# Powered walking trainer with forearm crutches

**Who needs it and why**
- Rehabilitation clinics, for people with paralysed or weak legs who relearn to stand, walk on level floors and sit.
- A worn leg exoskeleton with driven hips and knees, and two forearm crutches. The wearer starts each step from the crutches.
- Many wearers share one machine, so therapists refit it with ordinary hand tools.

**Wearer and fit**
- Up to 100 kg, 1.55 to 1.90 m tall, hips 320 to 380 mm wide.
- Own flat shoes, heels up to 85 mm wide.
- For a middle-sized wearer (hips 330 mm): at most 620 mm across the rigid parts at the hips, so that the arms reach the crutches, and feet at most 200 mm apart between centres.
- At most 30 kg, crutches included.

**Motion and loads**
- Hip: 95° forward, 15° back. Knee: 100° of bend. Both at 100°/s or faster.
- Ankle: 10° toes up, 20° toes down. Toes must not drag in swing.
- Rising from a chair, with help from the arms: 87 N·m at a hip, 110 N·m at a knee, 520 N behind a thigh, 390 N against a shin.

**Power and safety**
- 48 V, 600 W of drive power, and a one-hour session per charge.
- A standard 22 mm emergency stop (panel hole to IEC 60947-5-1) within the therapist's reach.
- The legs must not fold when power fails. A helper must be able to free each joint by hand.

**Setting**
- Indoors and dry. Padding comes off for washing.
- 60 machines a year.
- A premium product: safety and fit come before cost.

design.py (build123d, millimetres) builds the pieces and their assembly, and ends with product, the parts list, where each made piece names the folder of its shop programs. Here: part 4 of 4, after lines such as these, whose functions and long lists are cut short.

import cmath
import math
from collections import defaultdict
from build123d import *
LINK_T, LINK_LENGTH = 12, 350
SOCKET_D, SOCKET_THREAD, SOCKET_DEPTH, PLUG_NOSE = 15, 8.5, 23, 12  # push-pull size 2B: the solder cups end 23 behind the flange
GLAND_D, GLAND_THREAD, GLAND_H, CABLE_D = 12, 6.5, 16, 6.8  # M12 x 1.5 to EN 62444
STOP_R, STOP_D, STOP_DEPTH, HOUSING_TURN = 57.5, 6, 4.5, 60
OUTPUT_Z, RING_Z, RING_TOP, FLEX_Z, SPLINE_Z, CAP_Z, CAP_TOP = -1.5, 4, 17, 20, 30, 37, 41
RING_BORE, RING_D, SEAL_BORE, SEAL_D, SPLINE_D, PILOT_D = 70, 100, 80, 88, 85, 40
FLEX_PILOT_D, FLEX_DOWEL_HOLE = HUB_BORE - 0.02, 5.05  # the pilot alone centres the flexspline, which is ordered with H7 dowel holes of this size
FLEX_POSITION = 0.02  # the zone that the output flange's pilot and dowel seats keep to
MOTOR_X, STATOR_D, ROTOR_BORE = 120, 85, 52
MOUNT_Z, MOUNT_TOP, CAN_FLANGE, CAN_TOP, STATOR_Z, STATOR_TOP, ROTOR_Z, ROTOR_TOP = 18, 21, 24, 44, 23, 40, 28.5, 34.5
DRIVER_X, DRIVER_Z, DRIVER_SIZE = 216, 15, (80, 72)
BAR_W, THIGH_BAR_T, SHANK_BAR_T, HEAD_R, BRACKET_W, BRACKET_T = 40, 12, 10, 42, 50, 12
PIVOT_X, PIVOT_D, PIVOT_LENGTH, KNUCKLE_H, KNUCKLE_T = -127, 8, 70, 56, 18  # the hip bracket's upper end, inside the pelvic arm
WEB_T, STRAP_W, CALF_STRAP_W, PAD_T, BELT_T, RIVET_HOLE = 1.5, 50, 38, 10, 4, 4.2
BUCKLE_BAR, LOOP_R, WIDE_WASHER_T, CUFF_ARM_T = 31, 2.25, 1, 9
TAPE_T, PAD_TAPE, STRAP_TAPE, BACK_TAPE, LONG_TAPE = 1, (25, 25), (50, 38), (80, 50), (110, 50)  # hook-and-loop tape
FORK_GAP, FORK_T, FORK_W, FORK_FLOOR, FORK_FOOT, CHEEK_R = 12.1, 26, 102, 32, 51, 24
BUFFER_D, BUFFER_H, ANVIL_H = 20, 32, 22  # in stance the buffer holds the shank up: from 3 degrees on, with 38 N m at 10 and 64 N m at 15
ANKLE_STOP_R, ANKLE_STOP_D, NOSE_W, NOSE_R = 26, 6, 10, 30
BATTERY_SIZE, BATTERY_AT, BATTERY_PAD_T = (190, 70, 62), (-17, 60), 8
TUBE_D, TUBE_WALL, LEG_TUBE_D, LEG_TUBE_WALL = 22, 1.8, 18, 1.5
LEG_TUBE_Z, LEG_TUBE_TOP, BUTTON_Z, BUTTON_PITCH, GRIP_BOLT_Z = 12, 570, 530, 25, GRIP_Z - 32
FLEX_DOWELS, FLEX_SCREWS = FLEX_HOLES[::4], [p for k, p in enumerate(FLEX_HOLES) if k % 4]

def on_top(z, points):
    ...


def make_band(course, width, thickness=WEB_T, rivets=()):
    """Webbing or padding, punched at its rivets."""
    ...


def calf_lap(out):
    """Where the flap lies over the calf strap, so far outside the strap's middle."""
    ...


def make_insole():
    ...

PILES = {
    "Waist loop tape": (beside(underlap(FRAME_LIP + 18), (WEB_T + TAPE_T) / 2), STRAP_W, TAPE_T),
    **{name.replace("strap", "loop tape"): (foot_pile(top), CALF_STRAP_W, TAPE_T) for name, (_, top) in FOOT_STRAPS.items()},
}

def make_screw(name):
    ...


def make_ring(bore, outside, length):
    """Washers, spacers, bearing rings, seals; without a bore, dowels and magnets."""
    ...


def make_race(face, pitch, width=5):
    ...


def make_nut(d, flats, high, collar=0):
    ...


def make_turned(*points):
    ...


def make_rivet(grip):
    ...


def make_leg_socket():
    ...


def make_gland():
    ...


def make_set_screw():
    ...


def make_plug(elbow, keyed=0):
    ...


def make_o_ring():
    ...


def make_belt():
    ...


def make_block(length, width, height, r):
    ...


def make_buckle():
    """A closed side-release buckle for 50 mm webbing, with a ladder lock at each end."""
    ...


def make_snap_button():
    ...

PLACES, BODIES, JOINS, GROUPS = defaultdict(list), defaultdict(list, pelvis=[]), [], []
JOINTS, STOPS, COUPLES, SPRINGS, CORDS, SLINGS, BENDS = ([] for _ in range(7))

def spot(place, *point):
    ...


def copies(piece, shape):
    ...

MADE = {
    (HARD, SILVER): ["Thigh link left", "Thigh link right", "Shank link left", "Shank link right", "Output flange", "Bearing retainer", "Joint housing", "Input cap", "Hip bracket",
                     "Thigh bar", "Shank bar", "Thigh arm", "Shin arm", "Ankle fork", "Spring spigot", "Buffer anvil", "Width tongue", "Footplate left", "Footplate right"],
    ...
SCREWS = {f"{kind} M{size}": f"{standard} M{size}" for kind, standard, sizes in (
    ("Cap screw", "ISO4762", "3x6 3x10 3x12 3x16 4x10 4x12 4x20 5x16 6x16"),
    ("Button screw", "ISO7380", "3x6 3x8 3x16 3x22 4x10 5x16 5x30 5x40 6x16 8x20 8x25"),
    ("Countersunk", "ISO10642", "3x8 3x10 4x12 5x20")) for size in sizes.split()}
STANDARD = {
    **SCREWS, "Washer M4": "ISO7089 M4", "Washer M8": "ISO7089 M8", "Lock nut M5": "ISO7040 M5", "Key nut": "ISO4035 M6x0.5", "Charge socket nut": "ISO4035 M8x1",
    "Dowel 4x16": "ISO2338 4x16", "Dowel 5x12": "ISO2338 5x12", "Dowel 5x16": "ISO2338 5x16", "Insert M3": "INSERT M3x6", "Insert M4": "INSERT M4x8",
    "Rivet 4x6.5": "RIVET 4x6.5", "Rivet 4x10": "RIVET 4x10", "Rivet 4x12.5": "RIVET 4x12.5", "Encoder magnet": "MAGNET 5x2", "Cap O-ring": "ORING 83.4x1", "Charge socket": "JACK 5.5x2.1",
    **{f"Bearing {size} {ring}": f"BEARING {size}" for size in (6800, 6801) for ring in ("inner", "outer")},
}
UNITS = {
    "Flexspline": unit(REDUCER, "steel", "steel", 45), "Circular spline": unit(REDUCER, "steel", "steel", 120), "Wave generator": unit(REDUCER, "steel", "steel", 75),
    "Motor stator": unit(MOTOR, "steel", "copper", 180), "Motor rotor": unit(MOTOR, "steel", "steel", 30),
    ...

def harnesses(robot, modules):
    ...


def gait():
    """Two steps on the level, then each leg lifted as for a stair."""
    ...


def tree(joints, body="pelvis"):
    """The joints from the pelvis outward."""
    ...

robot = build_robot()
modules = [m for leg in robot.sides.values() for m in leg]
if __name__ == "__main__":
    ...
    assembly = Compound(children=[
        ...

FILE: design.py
        *copies("Buckle", make_buckle()),  # Buckle
        *copies("Hook tape 25x25", make_block(*PAD_TAPE, TAPE_T, 2)),  # Hook tape 25x25
        *copies("Hook tape 50x38", make_block(*STRAP_TAPE, TAPE_T, 2)),  # Hook tape 50x38
        *copies("Hook tape 80x50", make_block(*BACK_TAPE, TAPE_T, 2)),  # Hook tape 80x50
        *copies("Hook tape 110x50", make_block(*LONG_TAPE, TAPE_T, 2)),  # Hook tape 110x50
        *copies("Loop tape 25x25", make_block(*PAD_TAPE, TAPE_T, 2)),  # Loop tape 25x25
        *copies("Loop tape 50x38", make_block(*STRAP_TAPE, TAPE_T, 2)),  # Loop tape 50x38
        *copies("Loop tape 110x50", make_block(*LONG_TAPE, TAPE_T, 2)),  # Loop tape 110x50
        *copies("Calf hook tape", make_band(calf_lap((WEB_T + TAPE_T) / 2), CALF_STRAP_W, TAPE_T)),  # Calf hook tape
        *copies("Calf loop tape", make_band(calf_lap((WEB_T + 3 * TAPE_T) / 2), CALF_STRAP_W, TAPE_T)),  # Calf loop tape
        *copies("Snap button", make_snap_button()),  # Snap button
        *copies("Waist loop tape", make_band(*PILES["Waist loop tape"])),  # Waist loop tape
        *copies("Instep loop tape", make_band(*PILES["Instep loop tape"])),  # Instep loop tape
        *copies("Toe loop tape", make_band(*PILES["Toe loop tape"])),  # Toe loop tape
        *copies("Motor stator", make_ring(60, STATOR_D - 0.04, STATOR_TOP - STATOR_Z)),  # Motor stator
        *copies("Motor rotor", make_ring(ROTOR_BORE, 59, ROTOR_TOP - ROTOR_Z)),  # Motor rotor
        *copies("Main bearing inner", make_ring(RING_BORE, 84.9, RING_TOP - RING_Z)),  # Main bearing inner
        *copies("Main bearing outer", make_ring(85, RING_D, RING_TOP - RING_Z)),  # Main bearing outer
        *copies("Bearing 6801 inner", make_race(12, 14.9)),  # Bearing 6801 inner
        *copies("Bearing 6801 outer", make_race(21, 14.9)),  # Bearing 6801 outer
        *copies("Bearing 6800 inner", make_race(10, 13)),  # Bearing 6800 inner
        *copies("Bearing 6800 outer", make_race(19, 13)),  # Bearing 6800 outer
        *copies("Output seal", make_ring(SEAL_BORE - 0.4, SEAL_D + 0.3, 3)),  # Output seal
        *copies("Cap O-ring", make_o_ring()),  # Cap O-ring
        *copies("Wave washer", make_ring(17, 20.6, 0.5)),  # Wave washer
        *copies("Motor wave washer", make_ring(15, 18.6, 0.5)),  # Motor wave washer
        *copies("Wide washer", make_ring(4.3, 12, WIDE_WASHER_T)),  # Wide washer
        *copies("Stop pin", make_ring(0, STOP_D, 16)),  # Stop pin
        *copies("Ankle stop pin", make_ring(0, ANKLE_STOP_D, FORK_T)),  # Ankle stop pin
        *copies("Hip pivot pin", make_turned((0, 0), (PIVOT_D, 0, 0.6), (PIVOT_D, PIVOT_LENGTH), (0, PIVOT_LENGTH))),  # Hip pivot pin
        *copies("Splay screw", make_set_screw()),  # Splay screw
        *copies("Toothed belt", make_belt()),  # Toothed belt
        *copies("Toe buffer", make_turned((4.75, 0), (BUFFER_D, 0), (BUFFER_D, BUFFER_H, 1), (0, BUFFER_H), (0, 11), (4.75, 11))),  # Toe buffer
        *copies("Thermal pad", make_block(20, 50, DRIVER_Z - LINK_T + 0.5, 1)),  # Thermal pad
        *copies("Encoder magnet", make_ring(0, 5, 2)),  # Encoder magnet
        *copies("Spacer 3", make_ring(3.2, 6, 3)),  # Spacer 3
        *copies("Spacer 10", make_ring(3.2, 6, 10)),  # Spacer 10
        *copies("Spacer 17", make_ring(3.2, 6, 17)),  # Spacer 17
        *copies("Ankle bush", make_turned((12.04, -SHANK_BAR_T), (14.03, -SHANK_BAR_T, 0.3), (14.03, 0), (12.04, 0))),  # Ankle bush
        *copies("Jog key", make_turned((0, -12), (6, -12), (6, 0), (8, 0), (8, 1.2, 0.5), (5, 1.2), (5, 2, 0.3), (0, 2))),  # Jog key
        *copies("Leg socket", make_leg_socket()),  # Leg socket
        *copies("Leg plug", make_plug(False)),  # Leg plug
        *copies("Cable gland", make_gland()),  # Cable gland
        *copies("Gland nut", make_nut(GLAND_D, 15, 2.8)),  # Gland nut
        *copies("Thigh plug", make_plug(True, 90)),  # Thigh plug
        *copies("Stop button", make_turned((0, -36), (20, -36), (20, -12), (22, -12), (22, 0), (29, 0), (29, 6, 1), (20, 6), (20, 16), (38, 16), (38, 28, 5), (0, 28))),  # Stop button
        *copies("Power switch", make_turned((0, -22), (14, -22), (14, -12), (16, -12), (16, 0), (18, 0), (18, 2, 1), (12, 2), (12, 3.5, 0.5), (0, 3.5))),  # Power switch
        *copies("Charge socket", make_turned((0, -13), (6.5, -13), (6.5, -8), (8, -8), (8, 0), (10, 0), (10, 2), (5.6, 2), (5.6, -9), (0, -9))),  # Charge socket
        *copies("Socket nut", make_nut(SOCKET_D, 17, 2.5)),  # Socket nut
        *copies("Stop button nut", make_nut(22, 26, 4)),  # Stop button nut
        *copies("Switch nut", make_nut(16, 19, 3)),  # Switch nut
        *copies("Charge socket nut", make_nut(8, 13, 4)),  # Charge socket nut
        *copies("Key nut", make_nut(6, 10, 3.2)),  # Key nut
        *copies("Lock nut M5", make_nut(5, 8, 4.7, 1.5)),  # Lock nut M5
        *copies("Battery", make_block(*BATTERY_SIZE, 6)),  # Battery
        *copies("Sensor insole", make_insole()),  # Sensor insole
        *copies("Step button", make_turned((0, 0), (25.5, 0), (26.8, 6), (25.5, 6), (26.8, 12), (26, 12), (26, 18), (33, 18), (33, 20, 0.5), (24, 20), (24, 22, 1), (0, 22))),  # Step button
        *copies("Crutch tip", make_turned((0, 0), (42, 0, 3), (40, 16), (27, 30), (26, 48, 1), (LEG_TUBE_D - 0.5, 48), (LEG_TUBE_D - 0.5, LEG_TUBE_Z), (0, LEG_TUBE_Z))),  # Crutch tip
        *copies("Washer M4", make_ring(4.3, 9, 0.8)),  # Washer M4
        *copies("Washer M8", make_ring(8.4, 16, 1.6)),  # Washer M8
        *copies("Insert M3", make_turned((3, -6), (4, -6), (4, 0), (3, 0))),  # Insert M3
        *copies("Insert M4", make_turned((4, -8), (5, -8), (5, 0), (4, 0))),  # Insert M4
        *copies("Dowel 4x16", make_ring(0, 4, 16)),  # Dowel 4x16
        *copies("Dowel 5x12", make_ring(0, 5, 12)),  # Dowel 5x12
        *copies("Dowel 5x16", make_ring(0, 5, 16)),  # Dowel 5x16
        *copies("Rivet 4x6.5", make_rivet(6.5)),  # Rivet 4x6.5
        *copies("Rivet 4x10", make_rivet(10)),  # Rivet 4x10
        *copies("Rivet 4x12.5", make_rivet(12.5)),  # Rivet 4x12.5
        *copies("Cap screw M3x6", make_screw("Cap screw M3x6")),  # Cap screw M3x6
        *copies("Cap screw M3x10", make_screw("Cap screw M3x10")),  # Cap screw M3x10
        *copies("Cap screw M3x12", make_screw("Cap screw M3x12")),  # Cap screw M3x12
        *copies("Cap screw M3x16", make_screw("Cap screw M3x16")),  # Cap screw M3x16
        *copies("Cap screw M4x10", make_screw("Cap screw M4x10")),  # Cap screw M4x10
        *copies("Cap screw M4x12", make_screw("Cap screw M4x12")),  # Cap screw M4x12
        *copies("Cap screw M4x20", make_screw("Cap screw M4x20")),  # Cap screw M4x20
        *copies("Cap screw M5x16", make_screw("Cap screw M5x16")),  # Cap screw M5x16
        *copies("Cap screw M6x16", make_screw("Cap screw M6x16")),  # Cap screw M6x16
        *copies("Button screw M3x6", make_screw("Button screw M3x6")),  # Button screw M3x6
        *copies("Button screw M3x8", make_screw("Button screw M3x8")),  # Button screw M3x8
        *copies("Button screw M3x16", make_screw("Button screw M3x16")),  # Button screw M3x16
        *copies("Button screw M3x22", make_screw("Button screw M3x22")),  # Button screw M3x22
        *copies("Button screw M4x10", make_screw("Button screw M4x10")),  # Button screw M4x10
        *copies("Button screw M5x16", make_screw("Button screw M5x16")),  # Button screw M5x16
        *copies("Button screw M5x30", make_screw("Button screw M5x30")),  # Button screw M5x30
        *copies("Button screw M5x40", make_screw("Button screw M5x40")),  # Button screw M5x40
        *copies("Button screw M6x16", make_screw("Button screw M6x16")),  # Button screw M6x16
        *copies("Button screw M8x20", make_screw("Button screw M8x20")),  # Button screw M8x20
        *copies("Button screw M8x25", make_screw("Button screw M8x25")),  # Button screw M8x25
        *copies("Countersunk M3x8", make_screw("Countersunk M3x8")),  # Countersunk M3x8
        *copies("Countersunk M3x10", make_screw("Countersunk M3x10")),  # Countersunk M3x10
        *copies("Countersunk M4x12", make_screw("Countersunk M4x12")),  # Countersunk M4x12
        *copies("Countersunk M5x20", make_screw("Countersunk M5x20")),  # Countersunk M5x20
    ])

    product = {
        "name": "Lower-limb rehabilitation exoskeleton",
        "yearly": 60,

        "pieces": {
            **{name: {"folder": name.lower().replace(" ", "_"), "material": material, "finish": finish} for (material, finish), names in MADE.items() for name in names},
            **{name: {"bought": part} for name, part in STANDARD.items()},
            **{name: {"bought": SCREWS[name], "finish": "zinc steel"} for name in ("Button screw M3x6", "Button screw M3x8")},
            **UNITS,
        },
        "bodies": BODIES,
        "joins": JOINS,
        "tolerances": {"Output flange": {"features": [{"at": [0, 0, FLEX_Z + 1], "d": FLEX_PILOT_D, "position": FLEX_POSITION},
                                                      *[{"at": spot(at), "position": FLEX_POSITION} for at in on_top(FLEX_Z - 5, FLEX_DOWELS)]]}},
        "joints": tree(JOINTS),
        "stops": STOPS,
        "couples": COUPLES,
        "springs": SPRINGS,
        "slings": SLINGS,
        "bends": BENDS,
        "cables": CORDS,
        # Rails
        #   BAT    battery, 48 V, 20 A; battery lead to the power board, 20 A fuse; charged at 2 A through the charge lead, a diode and a 3 A fuse
        #   +48V   from BAT through DC relays K1 and K2 in series; hip cable, then knee cable, with 1 mm2 cores and 12 A contacts behind a 10 A fuse a leg.
        #          A leg draws 6.3 A at rated power, and 6 A at peak torque when rising at 45 degrees a second; its drivers limit it to 9.5 A.
        #   +48B   from BAT through a 1.5 A fuse and DC relays K3 and K4 in series, 0.7 A; in the same cables. No motor can feed it.
        #   +48L   from BAT through a 1 A fuse and the power switch, 0.4 A; in the same cables
        #   +12V   a 0.5 A converter on the power board (relays, main board) and on each driver (gates)
        #   +3V3   a 1 A converter on the main board and on each driver (controller, encoders, Hall sensors)
        # Loads, each on the driver board of its own joint
        #   motor, 3.3 A and 8.8 A peak: J3, phases          Hall sensors: J4          brake, 0.17 A from +48B, on when dead: J7
        #   joint encoder: J5          motor encoder: J6          jog keys: J8 on the left leg, J9 on the right
        # The stop button's contacts (stop lead, power board J3) feed the coils of K1 and K3, and of K2 and K4: either alone cuts the drives and closes all four brakes.
        # On the power board: braking resistor, 5.7 A in pulses, behind its own 2.5 A fuse: J8          the battery's thermistor: J9
        # A comparator watches the chopper: if that conducts for 0.7 s (220 J), it signals a stop, and the controller opens all four relays.
        # Tilt sensor, battery gauge, fault lamp and sounder are on the main board; insoles and step buttons reach it by radio.
        "harnesses": harnesses(robot, modules),
        # 0.45 N m x 150 x 0.7 = 47 N m; the reducer limits the peak; 3000 rpm / 150 = 120 degrees a second.
        "drives": [{"joint": m.name, "by": [m.stator, m.rotor], "rated": 47, "peak": 110, "speed": 120, "brake": True} for m in modules],
        # The payload is the limp leg of a wearer of 100 kg: the thigh, and the shank with its foot, each at its centre of mass.
        # A hip lifts about 25 N m in a step and 50 on a stair; a straight, level leg takes 84, which it holds for seconds only.
        "tools": [{"on": m.shell, "at": spot(m.frame, 255 if m.knee else 165, 0, -95), "payload_kg": 6.1 if m.knee else 10} for m in modules],
        # It is worn: the wearer's trunk holds the back plate upright, and his hands hold the crutches.
        "stands": False,
        "order": GROUPS + robot.steps,
        "show": gait(),
        # The mass is an estimate: 23.5 kg for the robot, and 0.6 kg for each crutch.
        # The loads are those of lifting a wearer of 100 kg from a chair. As with all such machines he pushes on the crutches to rise:
        # with 220 N in all at a thigh of 380, and with 420 N at 455. The drivers hold each joint to the reducer's 110 N m.
        "spec": {"grams": 24700, "volts": 48, "watts": 600,
                 "loads": [{"joint": "left hip", "newton_metres": 87}, {"joint": "left knee", "newton_metres": 110}, {"on": "Shin shell-1", "newtons": 390, "way": [0, -1, 0]},
                           {"on": "Thigh shell left-1", "newtons": 520, "way": [0, 1, 0]}]},
    }
